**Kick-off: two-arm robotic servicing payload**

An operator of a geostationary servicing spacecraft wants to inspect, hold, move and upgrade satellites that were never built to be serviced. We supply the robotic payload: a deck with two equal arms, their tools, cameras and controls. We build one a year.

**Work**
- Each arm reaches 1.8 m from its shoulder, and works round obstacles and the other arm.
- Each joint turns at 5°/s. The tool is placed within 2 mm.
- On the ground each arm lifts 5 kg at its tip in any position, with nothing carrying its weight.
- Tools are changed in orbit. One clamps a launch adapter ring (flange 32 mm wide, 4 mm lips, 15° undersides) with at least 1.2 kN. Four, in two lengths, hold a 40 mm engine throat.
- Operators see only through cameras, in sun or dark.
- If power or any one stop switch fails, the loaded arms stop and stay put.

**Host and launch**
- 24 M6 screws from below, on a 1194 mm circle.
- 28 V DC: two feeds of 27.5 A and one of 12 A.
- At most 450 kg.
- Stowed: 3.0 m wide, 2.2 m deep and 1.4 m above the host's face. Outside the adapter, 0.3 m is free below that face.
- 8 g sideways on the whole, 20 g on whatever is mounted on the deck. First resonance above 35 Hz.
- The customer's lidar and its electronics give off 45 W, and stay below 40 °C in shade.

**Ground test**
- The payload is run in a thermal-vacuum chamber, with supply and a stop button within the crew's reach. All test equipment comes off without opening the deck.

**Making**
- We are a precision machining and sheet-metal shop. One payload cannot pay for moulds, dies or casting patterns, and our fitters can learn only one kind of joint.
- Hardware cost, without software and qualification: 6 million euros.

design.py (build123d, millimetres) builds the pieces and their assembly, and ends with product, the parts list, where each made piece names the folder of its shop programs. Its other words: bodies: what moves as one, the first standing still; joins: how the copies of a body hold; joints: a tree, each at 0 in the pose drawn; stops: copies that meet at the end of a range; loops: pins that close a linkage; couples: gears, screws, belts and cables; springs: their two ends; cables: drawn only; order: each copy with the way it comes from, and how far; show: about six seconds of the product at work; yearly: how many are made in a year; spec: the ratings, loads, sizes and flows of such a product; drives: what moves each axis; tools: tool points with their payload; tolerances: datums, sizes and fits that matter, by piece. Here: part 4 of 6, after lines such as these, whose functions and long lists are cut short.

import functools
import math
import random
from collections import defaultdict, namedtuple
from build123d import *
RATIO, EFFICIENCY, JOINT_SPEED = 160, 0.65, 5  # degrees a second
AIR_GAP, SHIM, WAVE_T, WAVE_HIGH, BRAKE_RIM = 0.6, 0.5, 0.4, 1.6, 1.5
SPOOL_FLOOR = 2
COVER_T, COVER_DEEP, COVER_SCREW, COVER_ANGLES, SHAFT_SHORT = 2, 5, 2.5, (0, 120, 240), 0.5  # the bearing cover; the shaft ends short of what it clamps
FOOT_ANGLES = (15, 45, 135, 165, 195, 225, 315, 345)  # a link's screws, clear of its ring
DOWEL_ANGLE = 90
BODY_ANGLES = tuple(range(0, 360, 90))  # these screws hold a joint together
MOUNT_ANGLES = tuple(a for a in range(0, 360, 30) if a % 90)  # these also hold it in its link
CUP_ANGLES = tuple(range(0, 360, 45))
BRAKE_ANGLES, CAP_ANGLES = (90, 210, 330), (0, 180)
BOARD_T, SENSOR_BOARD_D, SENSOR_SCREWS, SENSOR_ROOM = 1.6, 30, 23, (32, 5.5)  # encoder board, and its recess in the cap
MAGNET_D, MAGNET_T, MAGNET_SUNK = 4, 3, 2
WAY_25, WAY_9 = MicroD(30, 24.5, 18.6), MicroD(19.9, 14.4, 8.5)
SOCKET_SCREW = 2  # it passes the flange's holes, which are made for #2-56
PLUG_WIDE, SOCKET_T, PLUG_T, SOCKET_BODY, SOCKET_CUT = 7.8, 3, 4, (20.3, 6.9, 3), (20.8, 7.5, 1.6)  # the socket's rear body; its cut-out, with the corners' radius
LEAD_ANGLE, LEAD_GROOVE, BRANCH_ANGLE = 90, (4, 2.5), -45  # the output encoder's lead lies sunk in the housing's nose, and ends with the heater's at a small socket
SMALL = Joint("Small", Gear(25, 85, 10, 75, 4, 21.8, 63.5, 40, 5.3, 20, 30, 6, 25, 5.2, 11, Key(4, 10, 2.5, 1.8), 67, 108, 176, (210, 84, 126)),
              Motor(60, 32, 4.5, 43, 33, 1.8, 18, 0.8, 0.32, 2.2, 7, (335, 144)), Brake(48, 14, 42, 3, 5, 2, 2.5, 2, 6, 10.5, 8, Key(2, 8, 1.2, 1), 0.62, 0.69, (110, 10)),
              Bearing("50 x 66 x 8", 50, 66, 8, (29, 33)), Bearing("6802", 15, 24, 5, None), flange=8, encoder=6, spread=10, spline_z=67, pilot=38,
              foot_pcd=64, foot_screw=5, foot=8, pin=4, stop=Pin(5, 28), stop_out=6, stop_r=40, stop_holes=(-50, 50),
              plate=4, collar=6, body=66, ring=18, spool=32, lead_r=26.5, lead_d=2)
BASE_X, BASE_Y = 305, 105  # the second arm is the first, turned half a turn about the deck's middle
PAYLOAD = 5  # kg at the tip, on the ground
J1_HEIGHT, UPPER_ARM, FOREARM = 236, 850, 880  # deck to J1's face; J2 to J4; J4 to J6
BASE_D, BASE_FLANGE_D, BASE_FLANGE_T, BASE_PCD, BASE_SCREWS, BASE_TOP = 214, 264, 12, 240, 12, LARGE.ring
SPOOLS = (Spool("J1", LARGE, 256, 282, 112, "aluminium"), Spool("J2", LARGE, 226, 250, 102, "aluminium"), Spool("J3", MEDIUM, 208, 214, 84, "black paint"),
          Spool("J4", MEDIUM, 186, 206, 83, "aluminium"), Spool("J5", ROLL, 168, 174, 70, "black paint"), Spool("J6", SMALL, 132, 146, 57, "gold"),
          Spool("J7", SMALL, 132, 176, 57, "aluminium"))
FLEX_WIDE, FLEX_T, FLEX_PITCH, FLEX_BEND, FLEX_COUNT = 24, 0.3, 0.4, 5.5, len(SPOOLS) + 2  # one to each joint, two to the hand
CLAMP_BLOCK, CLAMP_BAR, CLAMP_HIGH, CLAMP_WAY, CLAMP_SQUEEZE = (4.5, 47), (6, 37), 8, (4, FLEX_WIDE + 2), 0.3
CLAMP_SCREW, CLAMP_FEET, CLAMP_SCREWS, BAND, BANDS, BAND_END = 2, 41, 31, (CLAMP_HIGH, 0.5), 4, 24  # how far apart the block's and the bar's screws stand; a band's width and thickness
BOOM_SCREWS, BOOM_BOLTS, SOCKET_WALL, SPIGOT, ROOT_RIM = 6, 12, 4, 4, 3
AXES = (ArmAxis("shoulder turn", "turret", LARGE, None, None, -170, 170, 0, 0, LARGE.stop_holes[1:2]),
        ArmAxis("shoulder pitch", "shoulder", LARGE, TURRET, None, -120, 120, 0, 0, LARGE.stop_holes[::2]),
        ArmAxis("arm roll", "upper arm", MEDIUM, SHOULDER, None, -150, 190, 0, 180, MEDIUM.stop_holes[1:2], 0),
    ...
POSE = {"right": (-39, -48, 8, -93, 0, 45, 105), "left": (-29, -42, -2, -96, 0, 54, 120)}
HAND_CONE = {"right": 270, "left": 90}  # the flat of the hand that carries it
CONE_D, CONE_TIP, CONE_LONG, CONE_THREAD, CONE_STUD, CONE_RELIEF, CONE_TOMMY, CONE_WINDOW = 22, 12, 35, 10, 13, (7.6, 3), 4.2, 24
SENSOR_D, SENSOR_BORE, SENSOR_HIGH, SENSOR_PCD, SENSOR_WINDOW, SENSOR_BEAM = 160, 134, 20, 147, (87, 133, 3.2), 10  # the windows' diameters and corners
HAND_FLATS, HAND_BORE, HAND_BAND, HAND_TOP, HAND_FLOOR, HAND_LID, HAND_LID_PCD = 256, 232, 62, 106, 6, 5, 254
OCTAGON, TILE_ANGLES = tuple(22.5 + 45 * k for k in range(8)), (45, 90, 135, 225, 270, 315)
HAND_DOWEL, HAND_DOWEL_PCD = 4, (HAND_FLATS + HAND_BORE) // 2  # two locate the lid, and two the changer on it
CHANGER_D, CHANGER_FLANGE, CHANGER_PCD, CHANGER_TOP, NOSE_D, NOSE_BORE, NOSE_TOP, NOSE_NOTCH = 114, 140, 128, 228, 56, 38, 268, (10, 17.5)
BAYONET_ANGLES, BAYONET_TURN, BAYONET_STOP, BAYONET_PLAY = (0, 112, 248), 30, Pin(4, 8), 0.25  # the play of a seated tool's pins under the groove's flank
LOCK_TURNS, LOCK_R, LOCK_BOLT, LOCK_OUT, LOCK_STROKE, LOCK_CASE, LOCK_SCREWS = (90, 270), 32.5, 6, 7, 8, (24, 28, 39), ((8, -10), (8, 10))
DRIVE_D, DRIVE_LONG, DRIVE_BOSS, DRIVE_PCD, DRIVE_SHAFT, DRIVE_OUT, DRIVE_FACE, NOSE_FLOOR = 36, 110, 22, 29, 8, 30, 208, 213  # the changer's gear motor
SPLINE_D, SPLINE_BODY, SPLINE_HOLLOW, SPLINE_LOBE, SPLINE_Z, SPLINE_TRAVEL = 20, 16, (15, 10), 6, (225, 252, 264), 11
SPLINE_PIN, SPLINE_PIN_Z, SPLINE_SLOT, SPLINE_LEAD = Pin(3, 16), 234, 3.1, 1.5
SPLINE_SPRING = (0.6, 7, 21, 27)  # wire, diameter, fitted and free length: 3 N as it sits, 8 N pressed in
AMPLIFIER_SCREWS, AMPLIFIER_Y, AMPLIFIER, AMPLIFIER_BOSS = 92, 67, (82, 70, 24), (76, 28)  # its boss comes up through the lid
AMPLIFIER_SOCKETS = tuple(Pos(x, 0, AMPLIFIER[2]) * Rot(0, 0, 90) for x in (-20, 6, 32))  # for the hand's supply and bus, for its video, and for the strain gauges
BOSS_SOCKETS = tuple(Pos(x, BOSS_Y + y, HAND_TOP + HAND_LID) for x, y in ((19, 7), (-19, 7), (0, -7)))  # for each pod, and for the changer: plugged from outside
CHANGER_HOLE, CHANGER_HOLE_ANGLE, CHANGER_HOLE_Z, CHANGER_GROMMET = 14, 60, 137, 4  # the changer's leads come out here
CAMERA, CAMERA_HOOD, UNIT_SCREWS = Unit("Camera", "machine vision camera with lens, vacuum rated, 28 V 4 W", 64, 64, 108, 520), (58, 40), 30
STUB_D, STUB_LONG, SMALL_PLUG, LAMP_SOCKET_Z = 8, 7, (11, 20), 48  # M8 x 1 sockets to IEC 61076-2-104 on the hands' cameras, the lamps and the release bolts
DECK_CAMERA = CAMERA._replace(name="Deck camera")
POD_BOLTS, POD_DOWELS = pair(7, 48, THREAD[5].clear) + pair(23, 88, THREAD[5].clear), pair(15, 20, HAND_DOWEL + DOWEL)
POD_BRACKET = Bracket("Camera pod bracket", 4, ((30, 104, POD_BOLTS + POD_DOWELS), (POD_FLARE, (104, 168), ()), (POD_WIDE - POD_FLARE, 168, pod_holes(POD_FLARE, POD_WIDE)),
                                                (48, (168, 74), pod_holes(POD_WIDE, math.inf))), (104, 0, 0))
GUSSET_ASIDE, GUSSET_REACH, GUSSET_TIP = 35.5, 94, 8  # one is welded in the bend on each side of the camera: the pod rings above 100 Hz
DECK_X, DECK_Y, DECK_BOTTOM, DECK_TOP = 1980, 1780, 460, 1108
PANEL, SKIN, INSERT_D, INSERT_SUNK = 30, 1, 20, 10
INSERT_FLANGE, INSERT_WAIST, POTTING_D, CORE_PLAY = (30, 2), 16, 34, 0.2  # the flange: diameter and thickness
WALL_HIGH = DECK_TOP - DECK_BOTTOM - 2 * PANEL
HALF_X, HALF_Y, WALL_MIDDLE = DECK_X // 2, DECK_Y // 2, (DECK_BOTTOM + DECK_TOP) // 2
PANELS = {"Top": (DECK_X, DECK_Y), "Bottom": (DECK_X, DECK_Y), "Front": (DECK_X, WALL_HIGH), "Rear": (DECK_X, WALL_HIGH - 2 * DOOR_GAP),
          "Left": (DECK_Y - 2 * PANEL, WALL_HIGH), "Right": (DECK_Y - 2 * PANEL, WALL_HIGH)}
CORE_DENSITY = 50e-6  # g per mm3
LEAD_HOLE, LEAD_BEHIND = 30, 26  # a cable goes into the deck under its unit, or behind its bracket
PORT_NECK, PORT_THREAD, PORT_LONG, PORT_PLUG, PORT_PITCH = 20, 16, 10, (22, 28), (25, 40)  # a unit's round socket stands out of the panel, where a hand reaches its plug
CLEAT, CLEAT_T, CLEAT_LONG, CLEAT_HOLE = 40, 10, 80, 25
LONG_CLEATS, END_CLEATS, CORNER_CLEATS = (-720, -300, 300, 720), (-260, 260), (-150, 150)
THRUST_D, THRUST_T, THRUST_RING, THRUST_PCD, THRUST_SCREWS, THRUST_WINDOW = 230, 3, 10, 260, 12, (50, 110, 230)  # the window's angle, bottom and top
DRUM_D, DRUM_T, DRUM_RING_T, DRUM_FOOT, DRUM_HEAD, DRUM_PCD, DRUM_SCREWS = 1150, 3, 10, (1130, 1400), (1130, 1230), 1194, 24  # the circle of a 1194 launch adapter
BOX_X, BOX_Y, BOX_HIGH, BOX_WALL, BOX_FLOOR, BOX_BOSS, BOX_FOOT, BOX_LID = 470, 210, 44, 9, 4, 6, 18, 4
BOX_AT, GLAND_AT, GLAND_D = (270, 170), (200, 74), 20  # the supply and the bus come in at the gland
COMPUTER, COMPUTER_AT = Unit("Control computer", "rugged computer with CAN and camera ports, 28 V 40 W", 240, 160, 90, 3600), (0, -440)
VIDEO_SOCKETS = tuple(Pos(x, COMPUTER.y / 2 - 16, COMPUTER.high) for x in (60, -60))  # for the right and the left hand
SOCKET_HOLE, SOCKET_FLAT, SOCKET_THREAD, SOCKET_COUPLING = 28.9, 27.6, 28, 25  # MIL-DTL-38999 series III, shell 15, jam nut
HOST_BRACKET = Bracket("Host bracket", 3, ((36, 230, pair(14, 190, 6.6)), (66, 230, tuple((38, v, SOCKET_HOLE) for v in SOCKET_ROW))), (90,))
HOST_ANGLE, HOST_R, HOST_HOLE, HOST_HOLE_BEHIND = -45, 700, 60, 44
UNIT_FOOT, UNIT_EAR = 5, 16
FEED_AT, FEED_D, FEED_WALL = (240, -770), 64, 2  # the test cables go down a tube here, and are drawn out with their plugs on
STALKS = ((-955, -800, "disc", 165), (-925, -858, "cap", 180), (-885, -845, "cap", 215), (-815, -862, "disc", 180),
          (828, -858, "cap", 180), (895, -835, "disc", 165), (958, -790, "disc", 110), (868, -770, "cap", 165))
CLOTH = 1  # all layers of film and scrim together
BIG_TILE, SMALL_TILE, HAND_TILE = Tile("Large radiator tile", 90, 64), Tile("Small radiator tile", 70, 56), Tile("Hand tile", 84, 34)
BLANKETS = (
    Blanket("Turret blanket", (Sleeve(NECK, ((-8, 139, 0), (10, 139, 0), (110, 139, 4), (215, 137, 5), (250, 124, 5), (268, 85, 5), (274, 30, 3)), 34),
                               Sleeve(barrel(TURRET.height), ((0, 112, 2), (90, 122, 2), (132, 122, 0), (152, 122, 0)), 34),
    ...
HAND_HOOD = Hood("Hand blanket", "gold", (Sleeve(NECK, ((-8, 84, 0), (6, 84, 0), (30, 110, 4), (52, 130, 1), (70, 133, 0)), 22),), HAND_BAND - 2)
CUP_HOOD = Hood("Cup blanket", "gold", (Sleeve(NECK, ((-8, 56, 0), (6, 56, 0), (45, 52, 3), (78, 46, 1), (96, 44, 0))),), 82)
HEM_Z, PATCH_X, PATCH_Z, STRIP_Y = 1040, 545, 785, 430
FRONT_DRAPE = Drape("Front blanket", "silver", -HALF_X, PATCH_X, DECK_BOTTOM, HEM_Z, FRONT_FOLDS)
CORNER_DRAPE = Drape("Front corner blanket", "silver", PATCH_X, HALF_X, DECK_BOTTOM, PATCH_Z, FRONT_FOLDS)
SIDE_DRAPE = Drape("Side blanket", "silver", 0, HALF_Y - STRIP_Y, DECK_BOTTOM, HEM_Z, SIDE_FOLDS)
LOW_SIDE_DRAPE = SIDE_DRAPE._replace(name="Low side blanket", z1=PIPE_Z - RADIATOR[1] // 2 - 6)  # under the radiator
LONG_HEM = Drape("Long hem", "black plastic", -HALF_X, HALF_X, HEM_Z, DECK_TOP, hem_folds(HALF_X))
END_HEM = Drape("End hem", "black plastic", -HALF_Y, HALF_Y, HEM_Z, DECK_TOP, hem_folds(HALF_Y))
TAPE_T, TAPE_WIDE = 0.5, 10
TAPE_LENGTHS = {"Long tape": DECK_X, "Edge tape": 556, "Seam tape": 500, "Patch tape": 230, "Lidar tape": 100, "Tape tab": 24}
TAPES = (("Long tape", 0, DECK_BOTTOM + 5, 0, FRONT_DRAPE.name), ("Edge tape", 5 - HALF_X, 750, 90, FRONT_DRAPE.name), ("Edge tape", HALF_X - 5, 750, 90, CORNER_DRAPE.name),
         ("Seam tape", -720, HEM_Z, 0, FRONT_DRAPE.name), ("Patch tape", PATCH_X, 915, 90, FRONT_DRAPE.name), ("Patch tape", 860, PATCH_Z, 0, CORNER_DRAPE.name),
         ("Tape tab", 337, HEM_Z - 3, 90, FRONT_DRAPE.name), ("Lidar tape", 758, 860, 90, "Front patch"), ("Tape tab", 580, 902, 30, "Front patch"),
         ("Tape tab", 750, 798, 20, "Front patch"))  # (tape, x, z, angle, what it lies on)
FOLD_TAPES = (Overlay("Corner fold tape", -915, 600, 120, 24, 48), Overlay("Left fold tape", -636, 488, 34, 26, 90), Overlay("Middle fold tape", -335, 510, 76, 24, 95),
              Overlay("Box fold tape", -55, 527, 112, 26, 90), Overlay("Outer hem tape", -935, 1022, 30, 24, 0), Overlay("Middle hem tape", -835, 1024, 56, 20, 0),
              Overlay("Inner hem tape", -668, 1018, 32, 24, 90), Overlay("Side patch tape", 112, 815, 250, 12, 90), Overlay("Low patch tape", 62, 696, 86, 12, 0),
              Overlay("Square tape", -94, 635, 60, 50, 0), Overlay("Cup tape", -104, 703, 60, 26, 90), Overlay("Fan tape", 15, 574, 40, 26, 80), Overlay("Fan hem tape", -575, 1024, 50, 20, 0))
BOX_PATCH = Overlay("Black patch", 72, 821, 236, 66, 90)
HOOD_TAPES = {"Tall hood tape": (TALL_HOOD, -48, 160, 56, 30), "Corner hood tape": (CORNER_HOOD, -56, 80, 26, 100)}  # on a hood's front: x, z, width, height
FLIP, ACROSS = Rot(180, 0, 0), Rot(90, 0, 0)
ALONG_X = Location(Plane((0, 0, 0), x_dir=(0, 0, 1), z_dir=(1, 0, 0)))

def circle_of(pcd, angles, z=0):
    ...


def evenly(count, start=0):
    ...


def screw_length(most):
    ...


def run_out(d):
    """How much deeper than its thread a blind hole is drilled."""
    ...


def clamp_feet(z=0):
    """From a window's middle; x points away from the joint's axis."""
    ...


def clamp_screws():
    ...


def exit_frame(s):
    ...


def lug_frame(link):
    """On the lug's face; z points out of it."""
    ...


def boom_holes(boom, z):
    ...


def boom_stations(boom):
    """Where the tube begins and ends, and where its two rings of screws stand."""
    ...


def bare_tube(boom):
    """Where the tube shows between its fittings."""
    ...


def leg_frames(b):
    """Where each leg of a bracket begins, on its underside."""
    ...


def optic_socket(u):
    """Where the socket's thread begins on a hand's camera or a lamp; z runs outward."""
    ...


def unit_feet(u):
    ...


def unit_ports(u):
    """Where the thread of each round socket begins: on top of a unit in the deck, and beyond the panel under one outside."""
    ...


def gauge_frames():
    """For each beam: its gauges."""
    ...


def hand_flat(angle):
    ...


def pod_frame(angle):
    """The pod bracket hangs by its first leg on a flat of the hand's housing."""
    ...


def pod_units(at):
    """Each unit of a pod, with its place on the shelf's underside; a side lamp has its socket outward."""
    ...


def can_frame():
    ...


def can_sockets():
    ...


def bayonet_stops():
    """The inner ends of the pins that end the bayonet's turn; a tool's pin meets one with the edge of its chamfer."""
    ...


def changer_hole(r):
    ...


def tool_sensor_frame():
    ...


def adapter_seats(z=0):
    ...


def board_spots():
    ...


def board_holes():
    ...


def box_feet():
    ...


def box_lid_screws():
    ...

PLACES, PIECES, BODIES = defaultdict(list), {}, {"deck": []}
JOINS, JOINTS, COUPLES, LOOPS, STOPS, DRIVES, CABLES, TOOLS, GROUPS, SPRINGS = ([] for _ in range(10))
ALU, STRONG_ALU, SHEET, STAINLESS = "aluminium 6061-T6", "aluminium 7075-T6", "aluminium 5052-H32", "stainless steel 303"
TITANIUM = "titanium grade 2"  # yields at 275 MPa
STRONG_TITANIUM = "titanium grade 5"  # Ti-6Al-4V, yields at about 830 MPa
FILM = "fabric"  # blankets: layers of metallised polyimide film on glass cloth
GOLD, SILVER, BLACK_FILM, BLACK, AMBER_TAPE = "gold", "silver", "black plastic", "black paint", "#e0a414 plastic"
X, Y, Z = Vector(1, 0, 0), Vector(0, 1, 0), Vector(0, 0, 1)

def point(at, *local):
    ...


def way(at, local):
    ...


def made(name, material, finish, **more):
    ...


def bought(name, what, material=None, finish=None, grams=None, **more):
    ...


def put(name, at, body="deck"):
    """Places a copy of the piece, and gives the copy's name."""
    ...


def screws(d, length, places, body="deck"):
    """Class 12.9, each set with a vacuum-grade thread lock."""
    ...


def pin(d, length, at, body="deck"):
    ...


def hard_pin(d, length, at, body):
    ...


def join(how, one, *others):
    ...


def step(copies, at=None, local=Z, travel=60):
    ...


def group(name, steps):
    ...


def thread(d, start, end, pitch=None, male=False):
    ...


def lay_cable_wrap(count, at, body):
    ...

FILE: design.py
def lay_clamp(plate, at, count, body):
    """A spool's wall or cover with the clamp at its window. Gives the plate with the clamp's block, built on the bench, and the steps that shut the clamp."""
    block, bar = (put(made(f"Cable clamp {part}", ALU, "aluminium"), at, body) for part in ("block", "bar"))
    winding = lay_cable_wrap(count, at, body)
    feet, closing = (screws(CLAMP_SCREW, 10, [at * c for c in seats], body) for seats in (clamp_feet(CLAMP_HIGH), clamp_screws()))
    return group(f"{plate} with its clamp", [step(plate), step(block, at, Z, 10), step(feet, at, Z, 15)]), [winding, step(bar, at, X, 8), step(closing, at, X, 15)]


def lay_bands(boom, tube, foot, count, body):
    """Bands hold the flat cables on a tube."""
    low, top = bare_tube(boom)
    steps, first, last = [], low + 2 * BAND_END, top - 2 * BAND_END
    for at in (foot * Pos(0, 0, first + (last - first) * k / (BANDS - 1)) for k in range(BANDS)):
        winding = lay_cable_wrap(count, at * Rot(0, 0, 180) * Pos((boom.od + CLAMP_WAY[0]) / 2, 0, -CLAMP_HIGH / 2), body)
        band = put(bought(f"{boom.name} band", f"band clamp {BAND[0]} x {BAND[1]} with buckle, for {boom.od} mm", "stainless steel 304", "stainless steel", round(boom.od / 9), flexible=True), at, body)
        join("clamp", band, tube)
        steps += [winding, {"put": [band], "in_place": "wound"}]
    return steps


def lay_grommet(hole, t, at, seat, body="deck"):
    grommet = put(bought(f"Grommet {hole}", f"grommet for a {hole} hole in {t} sheet, bore {hole - 4}", "silicone", "black rubber", hole / 16), at, body)
    join("snap", grommet, seat)
    return grommet


def lay_plugs(places, body="deck"):
    """Sockets with their plugs; two screws hold both."""
    sockets = [put(bought("Joint socket", "Micro-D socket, 25 contacts of 3 A", "aluminium", "nickel", 4), at, body) for at in places]
    plugs = [put(bought("Joint plug", "Micro-D plug, 25 contacts of 3 A, side entry", "aluminium", "nickel", 5), at * Pos(0, 0, SOCKET_T), body) for at in places]
    held = screws(SOCKET_SCREW, 12, [at * c for at in places for c in circle_of(WAY_25.screws, (0, 180), SOCKET_T + PLUG_T)], body)
    return [step(copies, places[0], Z, 20) for copies in (sockets, plugs, held)]


def socket_threads(places):
    """The tapped holes that a bought unit has for its Micro-D sockets."""
    return [thread(SOCKET_SCREW, point(at * c, 0, 0, 0), point(at * c, 0, 0, -7)) for at in places for c in circle_of(WAY_25.screws, (0, 180))]


def branch_frame(face, j):
    """On the back of a spool's wall."""
    return face * Rot(0, 0, BRANCH_ANGLE) * Pos(j.entry_r, 0, -j.spool_z) * Rot(0, 0, 90) * FLIP


def lay_branch(at, wall, body):
    """The socket for a joint's heater and output encoder, with the harness's small plug."""
    ends = [thread(SOCKET_SCREW, point(c, 0, 0, 0), point(c, 0, 0, SOCKET_T)) for c in circle_of(WAY_9.screws, (0, 180))]
    socket = put(bought("Branch socket", "Micro-D socket, 9 contacts of 3 A, side entry", "aluminium", "nickel", 2, threads=ends), at, body)
    plug = put(bought("Branch plug", "Micro-D plug, 9 contacts of 3 A, side entry", "aluminium", "nickel", 3), at * Pos(0, 0, SOCKET_T), body)
    join("glue", wall, socket)
    return [step(socket, at, Z, 6), step(plug, at, Z, 6), step(screws(SOCKET_SCREW, 6, [at * c for c in circle_of(WAY_9.screws, (0, 180), SOCKET_T + PLUG_T)], body), at, Z, 10)]


def lay_joint(name, j, at, turned, fixed, moving, pins):
    """One joint, built on the bench. at: its housing's frame; turned: its hub's."""
    g, m, k, rotor = j.gear, j.motor, j.brake, name + " rotor"
    twin, tail = j.twin, at * Pos(0, 0, j.brake_z - j.twin.brake_z)
    reducer = f"strain wave reducer, vacuum grade, keyed cup set of size {g.size}, {RATIO} to 1, {g.average} N m average, {g.rated} N m at 2000 rpm, {g.peak} N m peak"
    motor = f"frameless torque motor {m.od} x {m.stack}, bore {m.bore}, {m.torque} N m, wound for 28 V, {m.constant} N m/A, {m.ohms} ohm, {m.amps} A peak, with thermistor"
    brake = f"spring-applied brake {k.torque} N m, vacuum grade, opened by 24 V {k.amps} A, held open by 7 V, bore {k.bore}, flange"
    encoder = f"absolute ring encoder, inductive, bore {j.bearing.bore}, 19 bit, 5 V"
    angular, small = f"thin section bearing {j.bearing.name}, angular", f"BEARING {j.motor_bearing.name}"

    def own(piece, material, finish, place, body, size=j):
        return put(made(f"{size.name} {piece}", material, finish), place, body)

    def unit(piece, what, material, finish, grams, place, body, size=j, **more):
        return put(bought(f"{size.name} {piece}", what, material, finish, grams, **more), place, body)

    def output_bearing(z):
        return [unit("output bearing outer ring", angular, "stainless steel 420", "ground steel", j.bearing.grams[0], at * Pos(0, 0, z), fixed),
                unit("output bearing inner ring", angular, "stainless steel 420", "ground steel", j.bearing.grams[1], at * Pos(0, 0, z), moving)]

    def motor_bearing(z):
        return [unit("motor bearing outer ring", small, None, None, None, at * Pos(0, 0, z), fixed, twin),
                unit("motor bearing inner ring", small, None, None, None, at * Pos(0, 0, z), rotor, twin)]

    def key(size_of, shaft_d, z):
        piece = bought(f"Key {size_of.wide}x{size_of.long}", f"parallel key DIN6885 A {size_of.wide} x {size_of.wide} x {size_of.long}", "steel C45", "steel")
        return put(piece, at * Pos(shaft_d / 2 - size_of.shaft_depth, 0, z) * ALONG_X, rotor)

    # the motor: rotor and magnet bonded on the shaft, stator bonded in its housing, wave generator keyed on in front
    shaft = own("motor shaft", TITANIUM, "titanium", at, rotor)
    magnets = unit("motor rotor", motor, "steel ring with samarium-cobalt magnets", "nickel", m.grams[1], tail, rotor, twin)
    magnet = put(bought("Encoder magnet", f"MAGNET {MAGNET_D}x{MAGNET_T}"), at * Pos(0, 0, j.shaft_z - MAGNET_SUNK), rotor)
    motor_housing = own("motor housing", ALU, "grey anodised aluminium", at, fixed)
    stator = unit("motor stator", motor, "laminated silicon steel and copper", "copper", m.grams[0], tail, fixed, twin)
    plate = own("bearing plate", ALU, "aluminium", at, fixed)
    first, second = motor_bearing(j.seat_z), motor_bearing(j.wall_z)
    cover, distance = own("bearing cover", ALU, "aluminium", tail, fixed, twin), own("shaft spacer", STAINLESS, "stainless steel", tail, rotor, twin)
    cover_screws = screws(COVER_SCREW, 8, [at * c for c in circle_of(j.cover_pcd, COVER_ANGLES, j.cover_z + COVER_T)], fixed)
    wave = unit("wave washer", f"wave washer for bearing {j.motor_bearing.name}, {WAVE_T} thick, 3 high when free, 50 N at {WAVE_HIGH}", "stainless spring steel 301", "stainless steel", 0.7,
                at * Pos(0, 0, j.wall_z + j.motor_bearing.width), fixed, twin, flexible=True)
    gear_key, brake_key = key(g.key, g.shaft, j.gear_key_z), key(k.key, k.bore, j.brake_key_z)
    generator = unit("wave generator", reducer, "bearing steel", "bright steel", g.grams[2], at, rotor)
    washer = own("end washer", STAINLESS, "stainless steel", at, rotor)
    end_screw = screws(j.end_screw, screw_length(2 * j.end_screw + 2), [at * Pos(0, 0, j.spline_z - 2) * FLIP], rotor)
    join("glue", shaft, magnets, magnet)
    join("glue", motor_housing, stator)
    join("press", shaft, first[1], second[1])
    spindle = group(name + " shaft", [step(shaft), step(magnets, at, -Z, 140), step(magnet, at, Z, 10), step(brake_key, at, X, 10)])
    shield = group(name + " bearing plate", [step(plate), step(first, at, Z, 20), step(cover, at, Z, 20), step(cover_screws, at, Z, 20)])
    keying = {"put": [gear_key], "path": [way(at, X * (g.key.shaft_depth + 0.5)), way(at, -Z * 40)]}
    motor_group = group(name + " motor", [step(motor_housing), step(wave, at, -Z, 100), step(second, at, -Z, 100), step(stator, at, -Z, 100), step(spindle, at, -Z, 160),
                                          step(shield, at, -Z), step(distance, at, -Z), keying, step(generator, at, -Z), step(washer, at, -Z, 10),
                                          step(end_screw, at, -Z, 20)])

    # the output: a hub in a back-to-back pair of bearings, with the flexspline on its end
    housing = own("gear housing", TITANIUM, "titanium", at, fixed)
    heater = unit("heater", f"polyimide foil heater 28 V 10 W with thermostat, for {j.od} mm", "polyimide", "#b8741a plastic", 6, at, fixed)
    stops = [hard_pin(*j.stop, at * c, fixed) for c in circle_of(2 * j.stop_r, pins, j.nose_z - j.stop_out)]
    front, rear = output_bearing(j.front_z), output_bearing(j.rear_z)
    reader = unit("output encoder stator", encoder, "FR4", "green", j.bearing.bore // 3, at, fixed)
    target = unit("output encoder rotor", encoder, "stainless steel 304", "black", round(j.bearing.bore ** 2 / 100), at, moving)
    hub = own("output hub", TITANIUM, "titanium", turned, moving)
    dowel = pin(j.pin, 2 * j.pin + 4, turned * circle_of(j.foot_pcd, [-DOWEL_ANGLE], -SPOOL_FLOOR - j.pin)[0], moving)
    spacer = own("bearing spacer", STAINLESS, "stainless steel", at, moving)
    shim = unit("preload shim", f"laminated shim ring, bore {j.bearing.bore}, 1 thick, peeled to suit", "stainless steel 304", "stainless steel", round(j.bearing.bore * j.lip / 160, 1), at, moving)
    retainer = own("retainer", TITANIUM, "titanium", turned, moving)
    cup = unit("flexspline", reducer, "alloy steel", "bright steel", g.grams[1], turned, moving)
    clamp = own("clamp ring", STAINLESS, "stainless steel", turned, moving)
    seat = j.cup_z + g.boss_t + j.clamp_t
    cup_screws = screws(g.cup_screw, screw_length(seat - j.hub_z + j.web), [turned * c for c in circle_of(g.boss_pcd, CUP_ANGLES, seat)], moving)
    spline = unit("circular spline", reducer, "cast iron", "grey steel", g.grams[0], at, fixed)
    body_screws = screws(g.screw, screw_length(j.mount_z - j.spline_z + j.tapped), [at * c for c in circle_of(g.pcd, BODY_ANGLES, j.mount_z)], fixed)
    join("glue", housing, heater, reader)
    join("press", housing, front[0], rear[0], *stops)
    join("press", hub, dowel)
    hub_group = group(name + " hub", [step(hub), step(dowel, at, -Z, 20)])

    # the tail: brake, and the cap with the motor's encoder and the joint's socket
    tapped = [thread(k.screw, point(c, 0, 0, 0), point(c, 0, 0, -2 * k.screw)) for c in circle_of(k.pcd, CAP_ANGLES, twin.cap_z)]
    coil = unit("brake body", brake, "mild steel S235", "nickel", k.grams[0], tail, fixed, twin, threads=tapped)
    disc = unit("brake disc", brake, "steel hub, disc faced with chromium oxide", "black", k.grams[1], tail, rotor, twin)
    cap = own("cap", ALU, "grey anodised aluminium", tail, fixed, twin)
    board_at = at * Pos(0, 0, j.cap_z + SENSOR_ROOM[1]) * FLIP
    board = put(made("Encoder board", "FR4", "green"), board_at, fixed)
    board_screws = screws(2, 6, [board_at * c for c in circle_of(SENSOR_SCREWS, (0, 180), BOARD_T)], fixed)
    head = j.end_z - k.screw - 1
    brake_screws = screws(k.screw, screw_length(j.cap_z - j.wall_z + 2), [at * c for c in circle_of(k.pcd, BRAKE_ANGLES, j.cap_z)], fixed)
    cap_screws = screws(k.screw, screw_length(head - j.cap_z + 2 * k.screw - 1), [at * c for c in circle_of(k.pcd, CAP_ANGLES, head)], fixed)
    cap_group = group(name + " cap", [step(cap), step(board, at, -Z), step(board_screws, at, -Z), *lay_plugs([at * Pos(0, -j.socket_r, j.end_z)], fixed)])

    whole = group(name + " joint", [
        step(housing), step(heater, at, -Z, 100), *([step(stops, at, -Z, 45)] if stops else []), step(front, at, -Z, 30), step([reader, target], at, -Z, 20),
        step(hub_group, at, -Z), step(spacer, at, Z, 110), step(rear, at, Z, 100), step(shim, at, Z, 90), step(retainer, at, Z, 90), step(cup, at, Z, 80),
        step(clamp, at, Z, 70), step(cup_screws, at, Z, 90), step(spline, at, Z, 40), step(motor_group, at, Z), step(body_screws, at, Z, 130), step([coil, disc], at, Z),
        step(brake_screws, at, Z, 70), step(cap_group, at, Z), step(cap_screws, at, Z, 20)])
    JOINTS.append({"name": rotor, "type": "hinge", "on": fixed, "moves": rotor, "at": point(at, 0, 0, j.stack_z), "axis": way(at, -Z)})
    COUPLES.append({"follows": rotor, "drive": name, "ratio": -RATIO, "between": [generator, cup], "unit": True})
    DRIVES.append({"joint": name, "by": [stator, magnets], "rated": j.rated, "peak": j.peak, "speed": JOINT_SPEED, "brake": True})
    return whole, housing


def lay_boom(name, boom, foot, count, body, steps):
    """A tube, bonded and screwed into its two fittings on the bench, and bolted to the root plate."""
    j, far, rim = boom.joint, foot * Pos(0, 0, boom.span), boom.joint.foot + ROOT_RIM
    plate = put(made(f"{boom.name} root plate", ALU, "aluminium"), foot, body)
    root = put(made(f"{boom.name} root fitting", ALU, "aluminium"), foot, body)
    tube = put(made(f"{boom.name} tube", ALU, "aluminium"), foot, body)
    end = put(made(f"{boom.name} end fitting", ALU, "aluminium"), far, body)
    near_dowel, far_dowel = (pin(j.pin, 2 * j.pin + 4, at * circle_of(pcd, [DOWEL_ANGLE], -j.pin - 4)[0], body) for at, pcd in ((foot * Pos(0, 0, rim), boom.pcd), (far, boom.link.foot.foot_pcd)))
    join("glue", tube, root, end)
    join("press", plate, near_dowel)
    join("press", end, far_dowel)
    bench = [step(root), step(tube, foot), step(end, foot), step(far_dowel, foot, Z, 20)]
    for z in boom_stations(boom)[2:]:
        for hole in boom_holes(boom, z):
            bench.append(step(screws(boom.screw, screw_length(SOCKET_WALL + boom.wall + 1), [foot * hole], body), foot * hole, Z, 20))
    bolts = screws(boom.bolt, screw_length(boom.flange_t + 2 * boom.bolt), [foot * c for c in circle_of(boom.pcd, evenly(BOOM_BOLTS, 15), rim + boom.flange_t)], body)
    plate_group = group(name + " root plate", [step(plate), step(near_dowel, foot, Z, 20)])
    steps += [step(plate_group, foot), step(foot_screws(j, foot, body), foot, Z, 40), step(group(name + " boom", bench), foot), step(bolts, foot, Z, boom.span),
              *lay_bands(boom, tube, foot, count, body)]


def foot_screws(j, foot, body):
    return screws(j.foot_screw, screw_length(j.foot + SPOOL_FLOOR + j.foot_deep - j.blind * run_out(j.foot_screw)), [foot * c for c in circle_of(j.foot_pcd, FOOT_ANGLES, j.foot)], body)


def lay_tiles(wrap, at, body, under):
    steps = []
    for place, tile in wrap.pads:
        plate = put(made(tile.name, SHEET, "white paint"), at * place, body)
        join("glue", plate, under[place.position.Y < 0])
        steps.append(step(plate, at * place, Z, 20))
    return steps


def fasten_film(seat, *films):
    join("sew" if PIECES[seat.rsplit("-", 1)[0]]["material"] == FILM else "glue", seat, *films)


def lay_hood(hood, at, seat, body="deck"):
    """A hood is slipped over what it covers."""
    film = put(made(hood.name, FILM, hood.finish), at, body)
    fasten_film(seat, film)
    return [step(film, at, Z, 300), *lay_tiles(hood, at, body, (film, film))]


def lay_wrap(name, finish, at, seat):
    halves = [put(made(name, FILM, finish), at * Rot(0, 0, a)) for a in (0, 180)]
    join("sew", *halves)
    fasten_film(seat, *halves)
    return [step(halves[0], at, Y, 300), step(halves[1], at, -Y, 300)]


def stub_thread(at):
    return thread(STUB_D, point(at, 0, 0, 0), point(at, 0, 0, STUB_LONG), 1, True)


def lay_small_plug(at, body="deck"):
    bought("Small plug", "circular connector M8, keyed, plug with screw ring, vacuum grade", "stainless steel 304", "nickel", 5, threads=[thread(STUB_D, (0, 0, 1), (0, 0, STUB_LONG), 1)])
    return step(put("Small plug", at, body), at, Z, 10)


def lay_optic(u, leg, t, body="deck", finish="white paint", lying=False):
    """A camera or lamp on a bracket's leg, t thick; leg is the point on its underside between the two screws."""
    sides = [(x, 0, 0) for x in (-UNIT_SCREWS / 2, UNIT_SCREWS / 2)]
    holes = [thread(4, p, (p[0], 0, 9)) for p in sides]
    if u.what == CAMERA.what:
        holes += [thread(4, (-u.x / 2, 0, u.high / 2 + p[0]), (9 - u.x / 2, 0, u.high / 2 + p[0])) for p in sides]
    at = leg * Pos(-u.high / 2, 0, t + u.x / 2) * ALONG_X if lying else leg * Pos(0, 0, t)
    sockets = [optic_socket(u)] * (u is not DECK_CAMERA)
    holes += map(stub_thread, sockets)
    case = put(bought(u.name, u.what, "aluminium", finish, u.grams, threads=holes), at, body)
    glass = put(bought(u.name + " glass", u.what, "glass", "#1c2740 plastic" if u.what == CAMERA.what else "#e8ecf0 plastic", 14), at, body)
    return [step([case, glass], leg, Z, 20), step(screws(4, screw_length(t + 8), [leg * Pos(p) * FLIP for p in sides], body), leg, -Z, 20),
            *(lay_small_plug(at * socket, body) for socket in sockets)]


def lay_hand(side, foot, cover):
    """Force sensor, housing, tool changer and two pods of cameras and lamps."""
    body, spindle, lid_top = f"{side} hand", f"{side} tool spindle", HAND_TOP + HAND_LID
    sensor = put(made("Force sensor", STRONG_ALU, "aluminium"), foot, body)
    bought("Strain gauge", "foil strain gauge, 350 ohm, 5 V", "polyimide", "#b8741a plastic", 0.002)
    gauges = [put("Strain gauge", foot * at, body) for beam in gauge_frames() for at in beam]
    housing = put(made("Hand housing", ALU, "aluminium"), foot, body)
    lid_dowels = [pin(HAND_DOWEL, 12, foot * c, body) for c in circle_of(HAND_DOWEL_PCD, (0, 180), lid_top - 12)]
    pods = [foot * pod_frame(angle) for angle in (0, 180)]
    pod_dowels = [[pin(HAND_DOWEL, 12, at * Pos(u, v, POD_BRACKET.t - 12), body) for u, v, _ in POD_DOWELS] for at in pods]
    join("glue", sensor, *gauges)
    join("press", housing, *lid_dowels, *pod_dowels[0], *pod_dowels[1])
    dowelled = group(f"{side} hand housing", [step(housing), step(lid_dowels, foot, Z, 20), *(step(dowels, at, Z, 20) for dowels, at in zip(pod_dowels, pods))])
    steps = [step(sensor, foot), step(gauges, foot, Z, 20), step(foot_screws(SMALL, foot, body), foot, Z, 40), *lay_hood(HAND_HOOD, foot, cover, body), step(dowelled, foot),
             step(screws(6, 20, [foot * c for c in circle_of(SENSOR_PCD, evenly(6, 30), SENSOR_HIGH + HAND_FLOOR)], body), foot, Z, 100)]
    for at in (foot * hand_flat(a) for a in TILE_ANGLES if a != HAND_CONE[side]):
        tile = put(made(HAND_TILE.name, SHEET, "white paint"), at, body)
        join("glue", housing, tile)
        steps.append(step(tile, at, Z, 20))

    under = foot * can_frame()
    lid = put(made("Hand lid", SHEET, "aluminium"), foot * Pos(0, 0, HAND_TOP), body)
    module = "bridge amplifier, motor driver and LVDS camera link module, 28 V 8 W"
    can = put(bought("Hand electronics", module, "aluminium", "nickel", 210, threads=socket_threads(can_sockets())), under, body)
    can_screws = screws(3, 8, [under * c for c in circle_of(AMPLIFIER_SCREWS, (0, 180), 3)], body)
    sockets, *plugging = lay_plugs([foot * at for at in BOSS_SOCKETS], body)
    changer_dowels = [pin(HAND_DOWEL, 10, foot * c, body) for c in circle_of(CHANGER_PCD, (0, 180), HAND_TOP)]
    join("press", lid, *changer_dowels)
    bench = [step(lid), step(changer_dowels, foot, Z, 20), step(can, under), step(can_screws, under, Z, 40), sockets, *lay_plugs([under * at for at in AMPLIFIER_SOCKETS], body)]
    steps += [step(group(f"{side} lid", bench), foot), step(screws(4, 12, [foot * c for c in circle_of(HAND_LID_PCD, OCTAGON, lid_top)], body), foot, Z, 20)]

    face, gearmotor = foot * Pos(0, 0, DRIVE_FACE), "brushless DC motor with gearhead, 36 mm, 28 V 30 W, 6 N m at 30 rpm, 9 N m peak, with Hall sensors"
    motor = put(bought("Tool motor", gearmotor, "steel", "black", 480, threads=[thread(3, point(c, 0, 0, 0), point(c, 0, 0, -7)) for c in circle_of(DRIVE_PCD, evenly(4, 45))]), face, body)
    shaft = put(bought("Tool motor shaft", gearmotor, "steel", "bright steel", 15), face, spindle)
    slider = f"{side} tool spline"
    spline = put(made("Drive spline", STAINLESS, "stainless steel"), foot, slider)
    spring = put(made("Spline spring", "stainless steel 304", "stainless steel"), face * Pos(0, 0, DRIVE_OUT), spindle)
    cross_pin = hard_pin(*SPLINE_PIN, foot * Pos(-SPLINE_PIN.long / 2, 0, SPLINE_PIN_Z) * ALONG_X, spindle)
    changer = put(made("Changer body", ALU, "aluminium"), foot, body)
    stop_pins = [(hard_pin(*BAYONET_STOP, foot * at, body), foot * at) for at in bayonet_stops()]
    heater = put(bought("Changer heater", f"polyimide foil heater 28 V 10 W with thermostat, for {CHANGER_D} mm", "polyimide", "#b8741a plastic", 7), foot, body)
    join("press", shaft, cross_pin)
    join("press", changer, *(copy for copy, _ in stop_pins))
    feeler = put(bought("Tool sensor", "inductive proximity switch 4 mm, flush, for all metals, 1 mm range, 28 V", "stainless steel 304", "stainless steel", 2), foot * tool_sensor_frame(), body)
    grommet_at = foot * changer_hole(CHANGER_D / 2 - CHANGER_GROMMET)
    grommet = lay_grommet(CHANGER_HOLE, CHANGER_GROMMET, grommet_at, changer, body)
    join("glue", changer, heater, feeler)
    drive = group(f"{side} tool drive", [step([motor, shaft]), step(spring, foot, Z, 30), step(spline, foot, Z, 50), step(cross_pin, foot, X, 30)])
    motor_screws = screws(3, 10, [foot * c for c in circle_of(DRIVE_PCD, evenly(4, 45), NOSE_FLOOR)], body)
    bench = [step(changer), *(step(copy, at, Z, 20) for copy, at in stop_pins), step(heater, foot, Z, 120), step(grommet, grommet_at, Z, 12), step(feeler, foot, Z, 70),
             step(drive, foot, -Z, 160), step(motor_screws, foot, Z, 70)]
    JOINTS.append({"name": f"{side} tool drive", "type": "hinge", "on": body, "moves": spindle, "at": point(face, 0, 0, 0), "axis": way(foot, Z)})
    DRIVES.append({"joint": f"{side} tool drive", "by": [motor, shaft], "rated": 6, "peak": 9, "speed": 180})
    JOINTS.append({"name": slider, "type": "slide", "on": spindle, "moves": slider, "at": point(foot, 0, 0, SPLINE_PIN_Z), "axis": way(foot, Z), "range": [-SPLINE_TRAVEL, 0]})
    STOPS.extend({"joint": slider, "at": at, "between": [spline, cross_pin]} for at in (-SPLINE_TRAVEL, 0))
    SPRINGS.append({"copy": spring, "from": [spindle, point(face, 0, 0, DRIVE_OUT)], "to": [slider, point(face, 0, 0, DRIVE_OUT + SPLINE_SPRING[2])]})
    solenoid = f"solenoid bolt 28 V 12 W, vacuum grade, sprung out, stroke {LOCK_STROKE}, 10 N, with a switch that closes when the bolt is right out"
    for k, lock in enumerate((face * c for c in circle_of(2 * LOCK_R, LOCK_TURNS)), 1):
        name, moving = f"{side} tool lock {k}", f"{side} lock bolt {k}"
        coil = put(bought("Lock solenoid", solenoid, "steel", "nickel", 120, threads=[thread(3, (x, y, 0), (x, y, -6)) for x, y in LOCK_SCREWS]), lock, body)
        bolt = put(bought("Lock bolt", solenoid, "hardened steel", "bright steel", 19), lock, moving)
        bench += [step([coil, bolt], foot, -Z, 130), step(screws(3, 25, [lock * Pos(x, y, CHANGER_TOP - DRIVE_FACE) for x, y in LOCK_SCREWS], body), foot, Z, 70)]
        JOINTS.append({"name": name, "type": "slide", "on": body, "moves": moving, "at": point(lock, 0, 0, 0), "axis": way(foot, Z), "range": [-LOCK_STROKE, 0]})
        STOPS.extend({"joint": name, "at": at, "between": [bolt, coil]} for at in (-LOCK_STROKE, 0))
        DRIVES.append({"joint": name, "by": [coil, bolt], "rated": 10, "peak": 10, "speed": 100})
    steps += [step(group(f"{side} changer", bench), foot), step(screws(4, 10, [foot * c for c in circle_of(CHANGER_PCD, evenly(6, 30), lid_top + 5)], body), foot, Z, 20)]
    TOOLS.append({"on": changer, "at": point(foot, 0, 0, NOSE_TOP), "payload_kg": PAYLOAD})

    t = POD_BRACKET.t
    for k, at in enumerate(pods, 1):
        bracket = put(made(POD_BRACKET.name, SHEET, "aluminium"), at, body)
        gussets = [put(made("Pod gusset", SHEET, "aluminium"), at * Pos(0, v + t / 2) * ACROSS, body) for v in (-GUSSET_ASIDE, GUSSET_ASIDE)]
        join("weld", bracket, *gussets)
        steps += [step(group(f"{side} pod bracket {k}", [step(bracket), step(gussets, at, -X, 40)]), at, Z, 20),
                  step(screws(5, 12, [at * Pos(u, v, t) for u, v, _ in POD_BOLTS], body), at, Z, 16)]
        for u, leg in pod_units(at):
            steps += lay_optic(u, leg, t, body, "white paint" if u is CAMERA else "aluminium")
    return steps + plugging


Station = namedtuple("Station", "face at foot sole fixed moving cover")  # a joint's frames and bodies; sole: where the next angled link stands


def arm_frames(root, angles):
    """For each joint: its face, the foot of its link, and where the next angled link stands."""
    frames, face = [], root * Pos(0, 0, J1_HEIGHT)
    for axis, angle, after in zip(AXES, angles, (*AXES[1:], None)):
        foot = face * Rot(0, 0, axis.clock + angle) * Pos(0, 0, SPOOL_FLOOR)
        frames.append((face, foot, sole := foot * Pos(0, 0, after.boom.span if after and after.boom else 0)))
        face = after and sole * Pos(after.joint.reach, 0, after.carrier.height) * ALONG_X
    return frames


def cone_frames(side, angles):
    """Where an arm's three lock cones stand in a pose, with the link that carries each."""
    frames = arm_frames(ROOTS[side], angles)
    return [*((AXES[k].link, frames[k][2] * lug_frame(axis.carrier)) for k, axis in enumerate(AXES[1:]) if axis.boom), (AXES[-1].link, frames[-1][1] * hand_flat(HAND_CONE[side]))]


def lay_arm(side, root, hardpoint, blanket_seat):
    """One arm, from its base outward. Gives the steps that build and dress it, and its stations."""
    base = put(made("Arm base", ALU, "aluminium"), root)
    dowels = [pin(8, 24, root * c) for c in circle_of(BASE_PCD, (0, 180), -14)]
    join("press", hardpoint, *dowels)
    steps, stations, fixed = [step(dowels, root, Z, 30)], [], "deck"
    for axis, spool, angle, after, (face, foot, sole) in zip(AXES, SPOOLS, POSE[side], (*AXES[1:], None), arm_frames(root, POSE[side])):
        j, name, moving = axis.joint, f"{side} {axis.name}", f"{side} {axis.link}"
        at, hub = face * Rot(0, 0, axis.clock + axis.middle) * FLIP, foot * Pos(0, 0, -SPOOL_FLOOR)
        JOINTS.append({"name": name, "type": "hinge", "on": fixed, "moves": moving, "at": point(face, 0, 0, -j.front_z), "axis": way(face, Z), "range": [axis.low - angle, axis.high - angle]})
        joint, housing = lay_joint(name, j, at, hub * FLIP, fixed, moving, axis.pins)
        seat = j.mount_z + j.ring
        held = screws(j.gear.screw, screw_length(seat - j.spline_z + j.tapped), [at * c for c in circle_of(j.gear.pcd, MOUNT_ANGLES, seat)], fixed)
        fitting = [step(joint, face, Z, 170), step(held, at, Z, 190)]
        if not axis.carrier:  # the first joint goes into the base on the bench
            fitting = [step(group(f"{side} base", [step(base), *fitting]), root),
                       step(screws(8, 35, [root * c for c in circle_of(BASE_PCD, evenly(BASE_SCREWS, 15), BASE_FLANGE_T)]), root, Z, 140)]
        cover = put(made(f"{spool.name} spool cover", ALU, spool.finish), foot, moving)
        entry, count = face * Rot(0, 0, axis.entry) * Pos(0, 0, -j.spool_z), FLEX_COUNT - 1 - len(stations)
        wall = put(made(f"{spool.name} spool wall", SHEET, "aluminium"), entry, fixed)
        join("glue", housing, wall)
        wall_group, wall_clamp = lay_clamp(wall, entry * Pos(j.entry_r, 0, 0) * FLIP, count, fixed)
        cover_group, cover_clamp = lay_clamp(cover, foot * exit_frame(spool), count, moving)
        steps += [*fitting, step(wall_group, face), *lay_branch(branch_frame(face, j), wall, fixed), *wall_clamp, step(cover_group, foot), *cover_clamp]
        if after and after.boom:
            lay_boom(name, after.boom, foot, count, moving, steps)
        stations.append(Station(face, at, foot, sole, fixed, moving, cover))
        if after:
            link = put(made(after.carrier.name, STRONG_ALU, "aluminium"), sole, moving)
            steps += [step(link, sole), step(foot_screws(after.carrier.foot, sole, moving), sole, Z, 40)]
            fixed = moving
    steps += lay_hand(side, foot, cover) + lay_wrap("Base blanket", GOLD, root * Pos(0, 0, CLOTH), blanket_seat)
    for blanket, s in zip(BLANKETS, stations):
        halves = [put(made(f"{blanket.name} {half}", FILM, GOLD), s.foot, s.moving) for half in "AB"]
        join("sew", *halves)
        join("glue", s.cover, *halves)
        steps += [step(halves[0], s.foot, Y, 200), step(halves[1], s.foot, -Y, 200), *lay_tiles(blanket, s.foot, s.moving, halves)]
    made("Lock cone", STRONG_TITANIUM, "titanium", threads=[thread(CONE_THREAD, (0, 0, -CONE_STUD), (0, 0, -CONE_RELIEF[1]), male=True)])
    steps += [step(put("Lock cone", at, f"{side} {link}"), at, Z, 40) for link, at in cone_frames(side, POSE[side])]
    return steps, stations


# ================================================================ the deck: panels, and what is screwed to them
HALF_TURN, ON_TOP = Rot(0, 0, 180), Pos(0, 0, DECK_TOP)
ROOTS = {"right": Pos(BASE_X, -BASE_Y, DECK_TOP) * Rot(0, 0, -90), "left": Pos(-BASE_X, BASE_Y, DECK_TOP) * Rot(0, 0, 90)}
FACES = {"Front": Location(Plane((0, -HALF_Y, 0), x_dir=X, z_dir=-Y)), "Left": Location(Plane((-HALF_X, 0, 0), x_dir=-Y, z_dir=-X))}  # seen from outside; y is the height
FACES |= {"Rear": HALF_TURN * FACES["Front"], "Right": HALF_TURN * FACES["Left"]}
PANEL_AT = {"Top": ON_TOP * Pos(0, 0, -PANEL), "Bottom": Pos(0, 0, DECK_BOTTOM + PANEL) * FLIP, **{k: at * Pos(0, WALL_MIDDLE, -PANEL) for k, at in FACES.items()}}  # z runs outward
FLAT_AT = {"Top blanket": ON_TOP, "Front patch": FACES["Front"] * Pos((PATCH_X + HALF_X) / 2, (PATCH_Z + HEM_Z) / 2),
           **{f"{k} strip": FACES[k] * Pos(0, (DECK_BOTTOM + HEM_Z) / 2) for k in ("Left", "Right")}}
FLATS = {"Top blanket": ((DECK_X, DECK_Y), []), "Front patch": ((HALF_X - PATCH_X, HEM_Z - PATCH_Z), []),
         **{f"{k} strip": ((2 * STRIP_Y, HEM_Z - DECK_BOTTOM), []) for k in ("Left", "Right")}}
FLAT_ON = {"Top": "Top blanket", "Front": "Front patch", "Left": "Left strip", "Right": "Right strip"}
INSERTS, OPENINGS, BEDDED, SET_IN, POTTED, BUSHES, CLEATS = (defaultdict(list) for _ in range(7))
SKINS = {k: [put(made(f"{k} skin", SHEET, "aluminium"), at * Pos(0, 0, z)) for z in (0, PANEL - SKIN)] for k, at in PANEL_AT.items()}
CORES = {k: put(bought(f"{k} core", f"aluminium honeycomb core, 50 kg/m3, {PANEL - 2 * SKIN} thick, cut to {x} x {y}", "aluminium honeycomb", "aluminium",
                       round(x * y * (PANEL - 2 * SKIN) * CORE_DENSITY)), PANEL_AT[k] * Pos(0, 0, SKIN)) for k, (x, y) in PANELS.items()}
HARDPOINTS = {panel: {side: put(made("Hardpoint", ALU, "aluminium"), root * Pos(0, 0, z + SKIN - DECK_TOP)) for side, root in ROOTS.items()}
              for panel, z in (("Top", DECK_TOP - PANEL), ("Bottom", DECK_BOTTOM))}
FILMS = {name: put(made(name, FILM, BLACK_FILM if name == "Top blanket" else SILVER), at) for name, at in FLAT_AT.items()}
UNIT_LEADS, POST_LEADS, LOCK_SEATS = [], [], []  # where the cable of each unit outside, and of each release bolt, begins; the locks' hardpoints


def spot_on(frame, at):
    p = (frame.inverse() * at).position
    return round(p.X, 3), round(p.Y, 3)


def insert(panel, at, kind, inside=False):
    """Beds and pots an insert in the panel, in line with at; gives its frame."""
    INSERTS[panel].append(spot := spot_on(PANEL_AT[panel], at))
    place = PANEL_AT[panel] * Pos(*spot) * (Pos(0, 0, PANEL) * FLIP if inside else Location())
    tapped = {"threads": [thread(6, (0, 0, 0), (0, 0, PANEL))]} if kind == "Tapped" else {}
    SET_IN[panel].append(spool := put(made(f"{kind} insert", ALU, "aluminium", **tapped), place))
    POTTED[panel].append(resin := put(bought("Potting", "epoxy potting compound with glass microballoons, low outgassing", "epoxy", "white plastic", 11.5), place))
    join("glue", resin, spool, CORES[panel])
    return place


def bolt_on(panel, length, places, travel=None):
    """Screws that hold something on a panel, each in a tapped insert."""
    for at in places:
        insert(panel, at, "Tapped")
    return step(screws(6, length, places), places[0], Z, travel or length + 10)


def bolt_through(panel, places, inside=False):
    """Screws that are sunk in a panel and go into what lies behind it."""
    heads = [insert(panel, at, "Plain", inside) * Pos(0, 0, PANEL - INSERT_SUNK) for at in places]
    return step(screws(6, 30, heads), heads[0], Z, 45)


def cut_away(panel, at, *size):
    """The blanket on a panel leaves room for a foot of this size."""
    name = FLAT_ON[panel]
    local = FLAT_AT[name].inverse() * at
    FLATS[name][1].append((Pos(local.position.X, local.position.Y) * Rot(0, 0, round(local.orientation.Z, 3)), tuple(s + 4 for s in size)))


def lay_bush(d, at, seat):
    bush = put(bought(f"Cable bush {d}", f"rubber cable bush {d} x {d - 6} x {PANEL}", "rubber FKM", "black rubber", d // 2), at)
    join("glue", seat, bush)
    return bush


def lead_hole(panel, at, d=LEAD_HOLE, bare=True):
    """A way for a cable through a panel, and through its blanket where that isn't cut away already."""
    OPENINGS[panel].append((spot := spot_on(PANEL_AT[panel], at), d))
    BUSHES[panel].append(lay_bush(d, PANEL_AT[panel] * Pos(*spot), CORES[panel]))
    if bare and panel in FLAT_ON:
        cut_away(panel, at, d)

def lay_bracket(b, at, finish="aluminium"):
    """A bracket that stands on the deck by its first leg; gives it, its screws' step and its last leg."""
    long, wide, holes = b.legs[0]
    cut_away("Top", at * Pos(long / 2 + b.t, 0, 0), long + 2 * b.t, wide)
    return put(made(b.name, SHEET, finish), at), bolt_on("Top", 16, [at * Pos(u, v, b.t) for u, v, _ in holes]), at * leg_frames(b)[-1]


def lay_unit(u, panel, at, hood=None):
    """An electronics box, with a plug on each socket; a spare one is blind. One with a hood stands outside, and its socket reaches into the deck."""
    ports, ends = unit_ports(u), socket_threads(VIDEO_SOCKETS) * (u is COMPUTER)
    case = put(bought(u.name, u.what, "aluminium", BLACK, u.grams, threads=[thread(PORT_THREAD, point(p, 0, 0, 0), point(p, 0, 0, PORT_LONG), 1, True) for p in ports] + ends), at)
    bought("Unit plug", "circular connector, shell 9, plug with backshell", "aluminium", "nickel", 12, threads=[thread(PORT_THREAD, (0, 0, 1), (0, 0, PORT_LONG), 1)])
    steps = [step(case, at), bolt_on(panel, 16, [at * Pos(x, y, UNIT_FOOT) for x, y in unit_feet(u)]), step([put("Unit plug", at * p) for p in ports], at * ports[0], Z, 30)]
    if u is COMPUTER:
        steps += lay_plugs([at * p for p in VIDEO_SOCKETS])
    if hood:
        lead_hole(panel, at, bare=False)
        UNIT_LEADS.append(at * ports[0] * Pos(0, 0, PORT_PLUG[1]))
        cut_away(panel, at, u.x, u.y + 2 * UNIT_EAR)
        steps += lay_hood(hood, at * Pos(0, 0, CLOTH), FILMS[FLAT_ON[panel]])
    for name, (under, *_) in HOOD_TAPES.items():
        if under is hood:
            tape = put(bought(name, "polyimide tape, cut to suit", "polyimide", AMBER_TAPE, 1.4), at * Pos(0, 0, CLOTH))
            join("glue", tape, steps[-1]["put"][0])
            steps.append(step(tape, at, -Y, 12))
    return steps


def lay_sockets(seats, t):
    """Three supply sockets and one for the bus, in a sheet t thick, with their plugs."""
    steps = []
    bought("Socket nut", f"jam nut M{SOCKET_THREAD} x 1", "aluminium", "nickel", 6, threads=[thread(SOCKET_THREAD, (0, 0, 0), (0, 0, 4), 1)])
    for kind, inside, places in (("Test", "4 contacts of 23 A, key N", seats[:-1]), ("Bus", "19 contacts of 7 A, key A", seats[-1:])):
        connector = f"circular connector MIL-DTL-38999 III, shell 15, 28 V, {inside}"
        bought(f"{kind} socket", f"{connector}, jam nut socket", "aluminium", "nickel", 36,
               threads=[thread(SOCKET_THREAD, (0, 0, -11), (0, 0, 0), 1, True), thread(SOCKET_COUPLING, (0, 0, 3), (0, 0, 14), 1, True)])
        bought(f"{kind} plug", f"{connector}, plug with backshell", "aluminium", "nickel", 60, threads=[thread(SOCKET_COUPLING, (0, 0, 4), (0, 0, 14), 1)])
        steps += [step([put(f"{kind} socket", s) for s in places], seats[0], Z, 30), step([put("Socket nut", s * Pos(0, 0, -t) * FLIP) for s in places], seats[0], -Z, 20),
                  step([put(f"{kind} plug", s) for s in places], seats[0], Z, 30)]
    return steps


def lay_host_bracket():
    b = HOST_BRACKET
    lead_hole("Bottom", HOST_PLACE * Pos(-HOST_HOLE_BEHIND, 0), HOST_HOLE)
    bench = [step(put(made(b.name, SHEET, "aluminium"), HOST_PLACE)), *lay_sockets(HOST_SEATS, b.t)]
    return [step(group("host bracket", bench), HOST_PLACE), bolt_on("Bottom", 16, [HOST_PLACE * Pos(u, v, b.t) for u, v, _ in b.legs[0][2]])]


def lay_thrust_tube(side):
    """Gives the steps that stand it on the bottom panel, and those that screw it to the top panel."""
    low = ROOTS[side] * Pos(0, 0, DECK_BOTTOM + PANEL - DECK_TOP)
    ends = (low, low * Pos(0, 0, WALL_HIGH) * FLIP)
    tube = put(made("Thrust tube", SHEET, "aluminium"), low * Pos(0, 0, THRUST_RING) * Rot(0, 0, -90))
    rings = [put(made("Thrust ring", SHEET, "aluminium"), at) for at in ends]
    join("weld", tube, *rings)
    seats = [[at * c for c in circle_of(THRUST_PCD, evenly(THRUST_SCREWS), THRUST_RING)] for at in ends]
    under, over = ([{"put": screws(6, 25, [c for c in ring if (c.position.X > at.position.X - 1) == (sense > 0)]), "path": [way(at, 30 * Z), [160 * sense, 0, 0]]} for sense in (-1, 1)]
                   for at, ring in zip(ends, seats))  # they come in from either side of the tube
    return [step(group(f"{side} thrust tube", [step(rings[0]), step(tube, low), step(rings[1], low)]), low), *under], over


def lay_drum():
    """The test drum, with the bottom panel bolted on it."""
    foot = put(made("Drum foot ring", SHEET, "aluminium"), Location())
    shell = put(made("Drum shell", SHEET, "aluminium"), Pos(0, 0, DRUM_RING_T))
    head = put(made("Drum head ring", SHEET, "aluminium"), Pos(0, 0, DECK_BOTTOM - DRUM_RING_T))
    join("weld", shell, foot, head)
    bars = [put(made("Adapter hardpoint", ALU, "aluminium"), at) for at in adapter_seats(DECK_BOTTOM + PANEL / 2)]
    join("glue", CORES["Bottom"], *bars)
    BEDDED["Bottom"] += bars
    held = screws(6, 25, [at * FLIP for at in adapter_seats(DECK_BOTTOM - DRUM_RING_T)])
    return [step(foot), step(shell, ON_TOP), step(head, ON_TOP), step("@Bottom panel", ON_TOP, Z, 100), step(held, ON_TOP, -Z, 35)], foot


def lay_feed_tube():
    """It leads the test cables through the shut deck."""
    at, high = Pos(*FEED_AT, DECK_BOTTOM), DECK_TOP - DECK_BOTTOM
    tube = put(made("Feed tube", ALU, "aluminium"), at)
    for panel in ("Top", "Bottom"):
        OPENINGS[panel].append((spot_on(PANEL_AT[panel], at), FEED_D + CORE_PLAY))
        join("glue", tube, CORES[panel])
    cut_away("Top", at, FEED_D)
    low, top = (lay_bush(FEED_D - 2 * FEED_WALL, at * Pos(0, 0, z), tube) for z in (0, high - PANEL))
    return step(group("feed tube", [step(tube), step(low, at, -Z, 40), step(top, at, Z, 40)]), at, Z, high + 10)


def lay_drive_box(side):
    """Seven servo boards and the power board, each under its socket."""
    at = BOX_PLACES[side]
    box, lid_at = put(made("Drive box", ALU, "aluminium"), at), at * Pos(0, 0, BOX_HIGH)
    spots = [at * Pos(x, y, BOX_FLOOR + BOX_BOSS) for x, y in board_spots()]
    boards = [put(made("Servo board" if k < len(AXES) else "Power board", "FR4", "green"), spot) for k, spot in enumerate(spots)]
    board_screws = screws(3, 8, [spot * Pos(x, y, BOARD_T) for spot in spots for x, y in board_holes()])
    lid, tops = put(made("Drive box lid", SHEET, "aluminium"), lid_at), [lid_at * Pos(x, y, BOX_LID) for x, y in board_spots()]
    grommet = lay_grommet(GLAND_D, BOX_LID, lid_at * Pos(*GLAND_AT), lid)
    cover = group(f"{side} drive box lid", [step(lid), step(grommet, at, Z, 10), *lay_plugs(tops)])
    whole = group(f"{side} drive box", [step(box), step(boards, at), step(board_screws, at), step(cover, at),
                                        step(screws(4, 12, [lid_at * Pos(x, y, BOX_LID) for x, y in box_lid_screws()]), at, Z, 20)])
    return [step(whole, at), bolt_on("Bottom", 20, [at * Pos(x, y, BOX_BOSS) for x, y in box_feet()])]


def lay_stalks():
    steps, tops = [], [Pos(x, y, DECK_BOTTOM) * FLIP for x, y, *_ in STALKS]
    for top, (_, _, kind, long) in zip(tops, STALKS):
        stalk = put(made(f"Stalk {long}", STRONG_ALU, "aluminium"), top)
        end = put(made(f"Stalk {kind}", ALU, "red paint" if kind == "cap" else "aluminium"), top * Pos(0, 0, long))
        join("glue", stalk, end)
        steps += [step(stalk, top, Z, 20), step(end, top, Z, 30)]
    return [*steps, bolt_through("Bottom", tops, inside=True)]


def lay_walls():
    """Cleats are bonded to one panel's inner skin, and the next is screwed to them. The rear wall is the door to the electronics, and has none of its own.
    Gives the steps that build the box, and those that shut that door."""
    seats = defaultdict(list)
    for wall, (long, high) in PANELS.items():
        end = wall in ("Left", "Right")
        edges = [(panel, (x, s * high / 2), (0, s)) for panel, s in (("Top", 1), ("Bottom", -1)) for x in (END_CLEATS if end else LONG_CLEATS) if end or wall == "Front"]
        if end:
            edges += [("Front" if (s > 0) == (wall == "Left") else "Rear", (s * long / 2, y), (s, 0)) for s in (-1, 1) for y in CORNER_CLEATS]
        if wall in ("Top", "Bottom"):
            edges += [("Rear", (x, s * (HALF_Y - PANEL)), (0, s)) for s in [1 if wall == "Top" else -1] for x in LONG_CLEATS]
        for panel, spot, outward in edges:
            at = PANEL_AT[wall] * Location(Plane(spot, x_dir=-Z, z_dir=-Vector(outward)))
            CLEATS[wall].append(put(made("Cleat", ALU, "aluminium"), at))
            seats[panel].append(at * Pos(CLEAT_HOLE, 0, 0))
    return ([*(step(f"@{wall} panel", PANEL_AT[wall], Z, 500) for wall in ("Left", "Right", "Front")), *(bolt_through(panel, seats[panel]) for panel in ("Bottom", "Front")),
             step("@Top panel", ON_TOP, Z, 100), bolt_through("Top", seats["Top"])],
            [step("@Rear panel", PANEL_AT["Rear"], Z, 200), bolt_through("Rear", seats["Rear"])])


def lay_panels():
    """Hardpoints and inserts are bedded in the core, and the inserts potted, before the outer skin is bonded on in a press; bushes and cleats follow."""
    for panel, at in PANEL_AT.items():
        (inner, outer), core, rings = SKINS[panel], CORES[panel], list(HARDPOINTS.get(panel, {}).values())
        join("glue", core, inner, outer, *rings)
        join("glue", inner, *rings, *BEDDED[panel], *CLEATS[panel])
        join("glue", outer, *rings, *BEDDED[panel])
        pipes = [copy for copy in BEDDED[panel] if copy.startswith("Heat pipe")]
        group(f"{panel} panel", [step(inner), step(core, at), step([copy for copy in rings + BEDDED[panel] + SET_IN[panel] if copy not in pipes], at), *(step(copy, at, Z, 500) for copy in pipes),
                                 {"put": POTTED[panel], "in_place": "poured"}, step(outer, at),
                                 *(step(copies, at, local, 60) for copies, local in ((BUSHES[panel], Z), (CLEATS[panel], -Z)) if copies)])


def lay_drape(wall, drape, x=0):
    film = put(made(drape.name, FILM, drape.finish), FACES[wall] * Pos(x, 0, 0))
    join("glue", film, SKINS[wall][1])
    return step(film, FACES[wall], Z, 40)


def lay_films():
    """The blankets on the top and on three walls, and the amber tape on their seams."""
    hung = [("Front", FRONT_DRAPE, 0), ("Front", CORNER_DRAPE, 0), ("Front", LONG_HEM, 0),
            *((end, drape, x) for end, second in (("Left", SIDE_DRAPE), ("Right", LOW_SIDE_DRAPE)) for drape, x in ((SIDE_DRAPE, STRIP_Y), (second, -HALF_Y), (END_HEM, 0)))]
    steps, films = [], {}
    for panel, name in FLAT_ON.items():
        join("glue", FILMS[name], SKINS[panel][1])
        steps.append(step(FILMS[name], FLAT_AT[name], Z, 20))
    for wall, drape, x in hung:
        steps.append(lay_drape(wall, drape, x))
        films[drape.name] = steps[-1]["put"][0]
    for name, x, z, turn, under in TAPES:
        long = TAPE_LENGTHS[name]
        tape = put(bought(name, f"polyimide tape {TAPE_WIDE} wide, {long} long", "polyimide", AMBER_TAPE, round(long * TAPE_WIDE * TAPE_T * 0.0014, 1)),
                   FACES["Front"] * Pos(x, z, CLOTH) * Rot(0, 0, turn))
        join("glue", tape, films.get(under) or FILMS[under])
        steps.append(step(tape, FACES["Front"], Z, 40))
    overlays = [put(bought(o.name, f"polyimide tape {o.wide} wide, {o.long} long", "polyimide", AMBER_TAPE, round(o.long * o.wide * TAPE_T * 0.0014, 1)), FACES["Front"]) for o in FOLD_TAPES]
    overlays.append(put(made(BOX_PATCH.name, FILM, BLACK_FILM), FACES["Front"]))
    join("glue", films[FRONT_DRAPE.name], *overlays)
    return [*steps, *(step(copy, FACES["Front"], Z, 40) for copy in overlays)]


def lay_cup(under, seat):
    """A cup that hangs under a plate, in its blanket."""
    return [step(put(made("Hanging cup", ALU, "aluminium"), under), under, Z, 20), *lay_hood(CUP_HOOD, under, seat)]
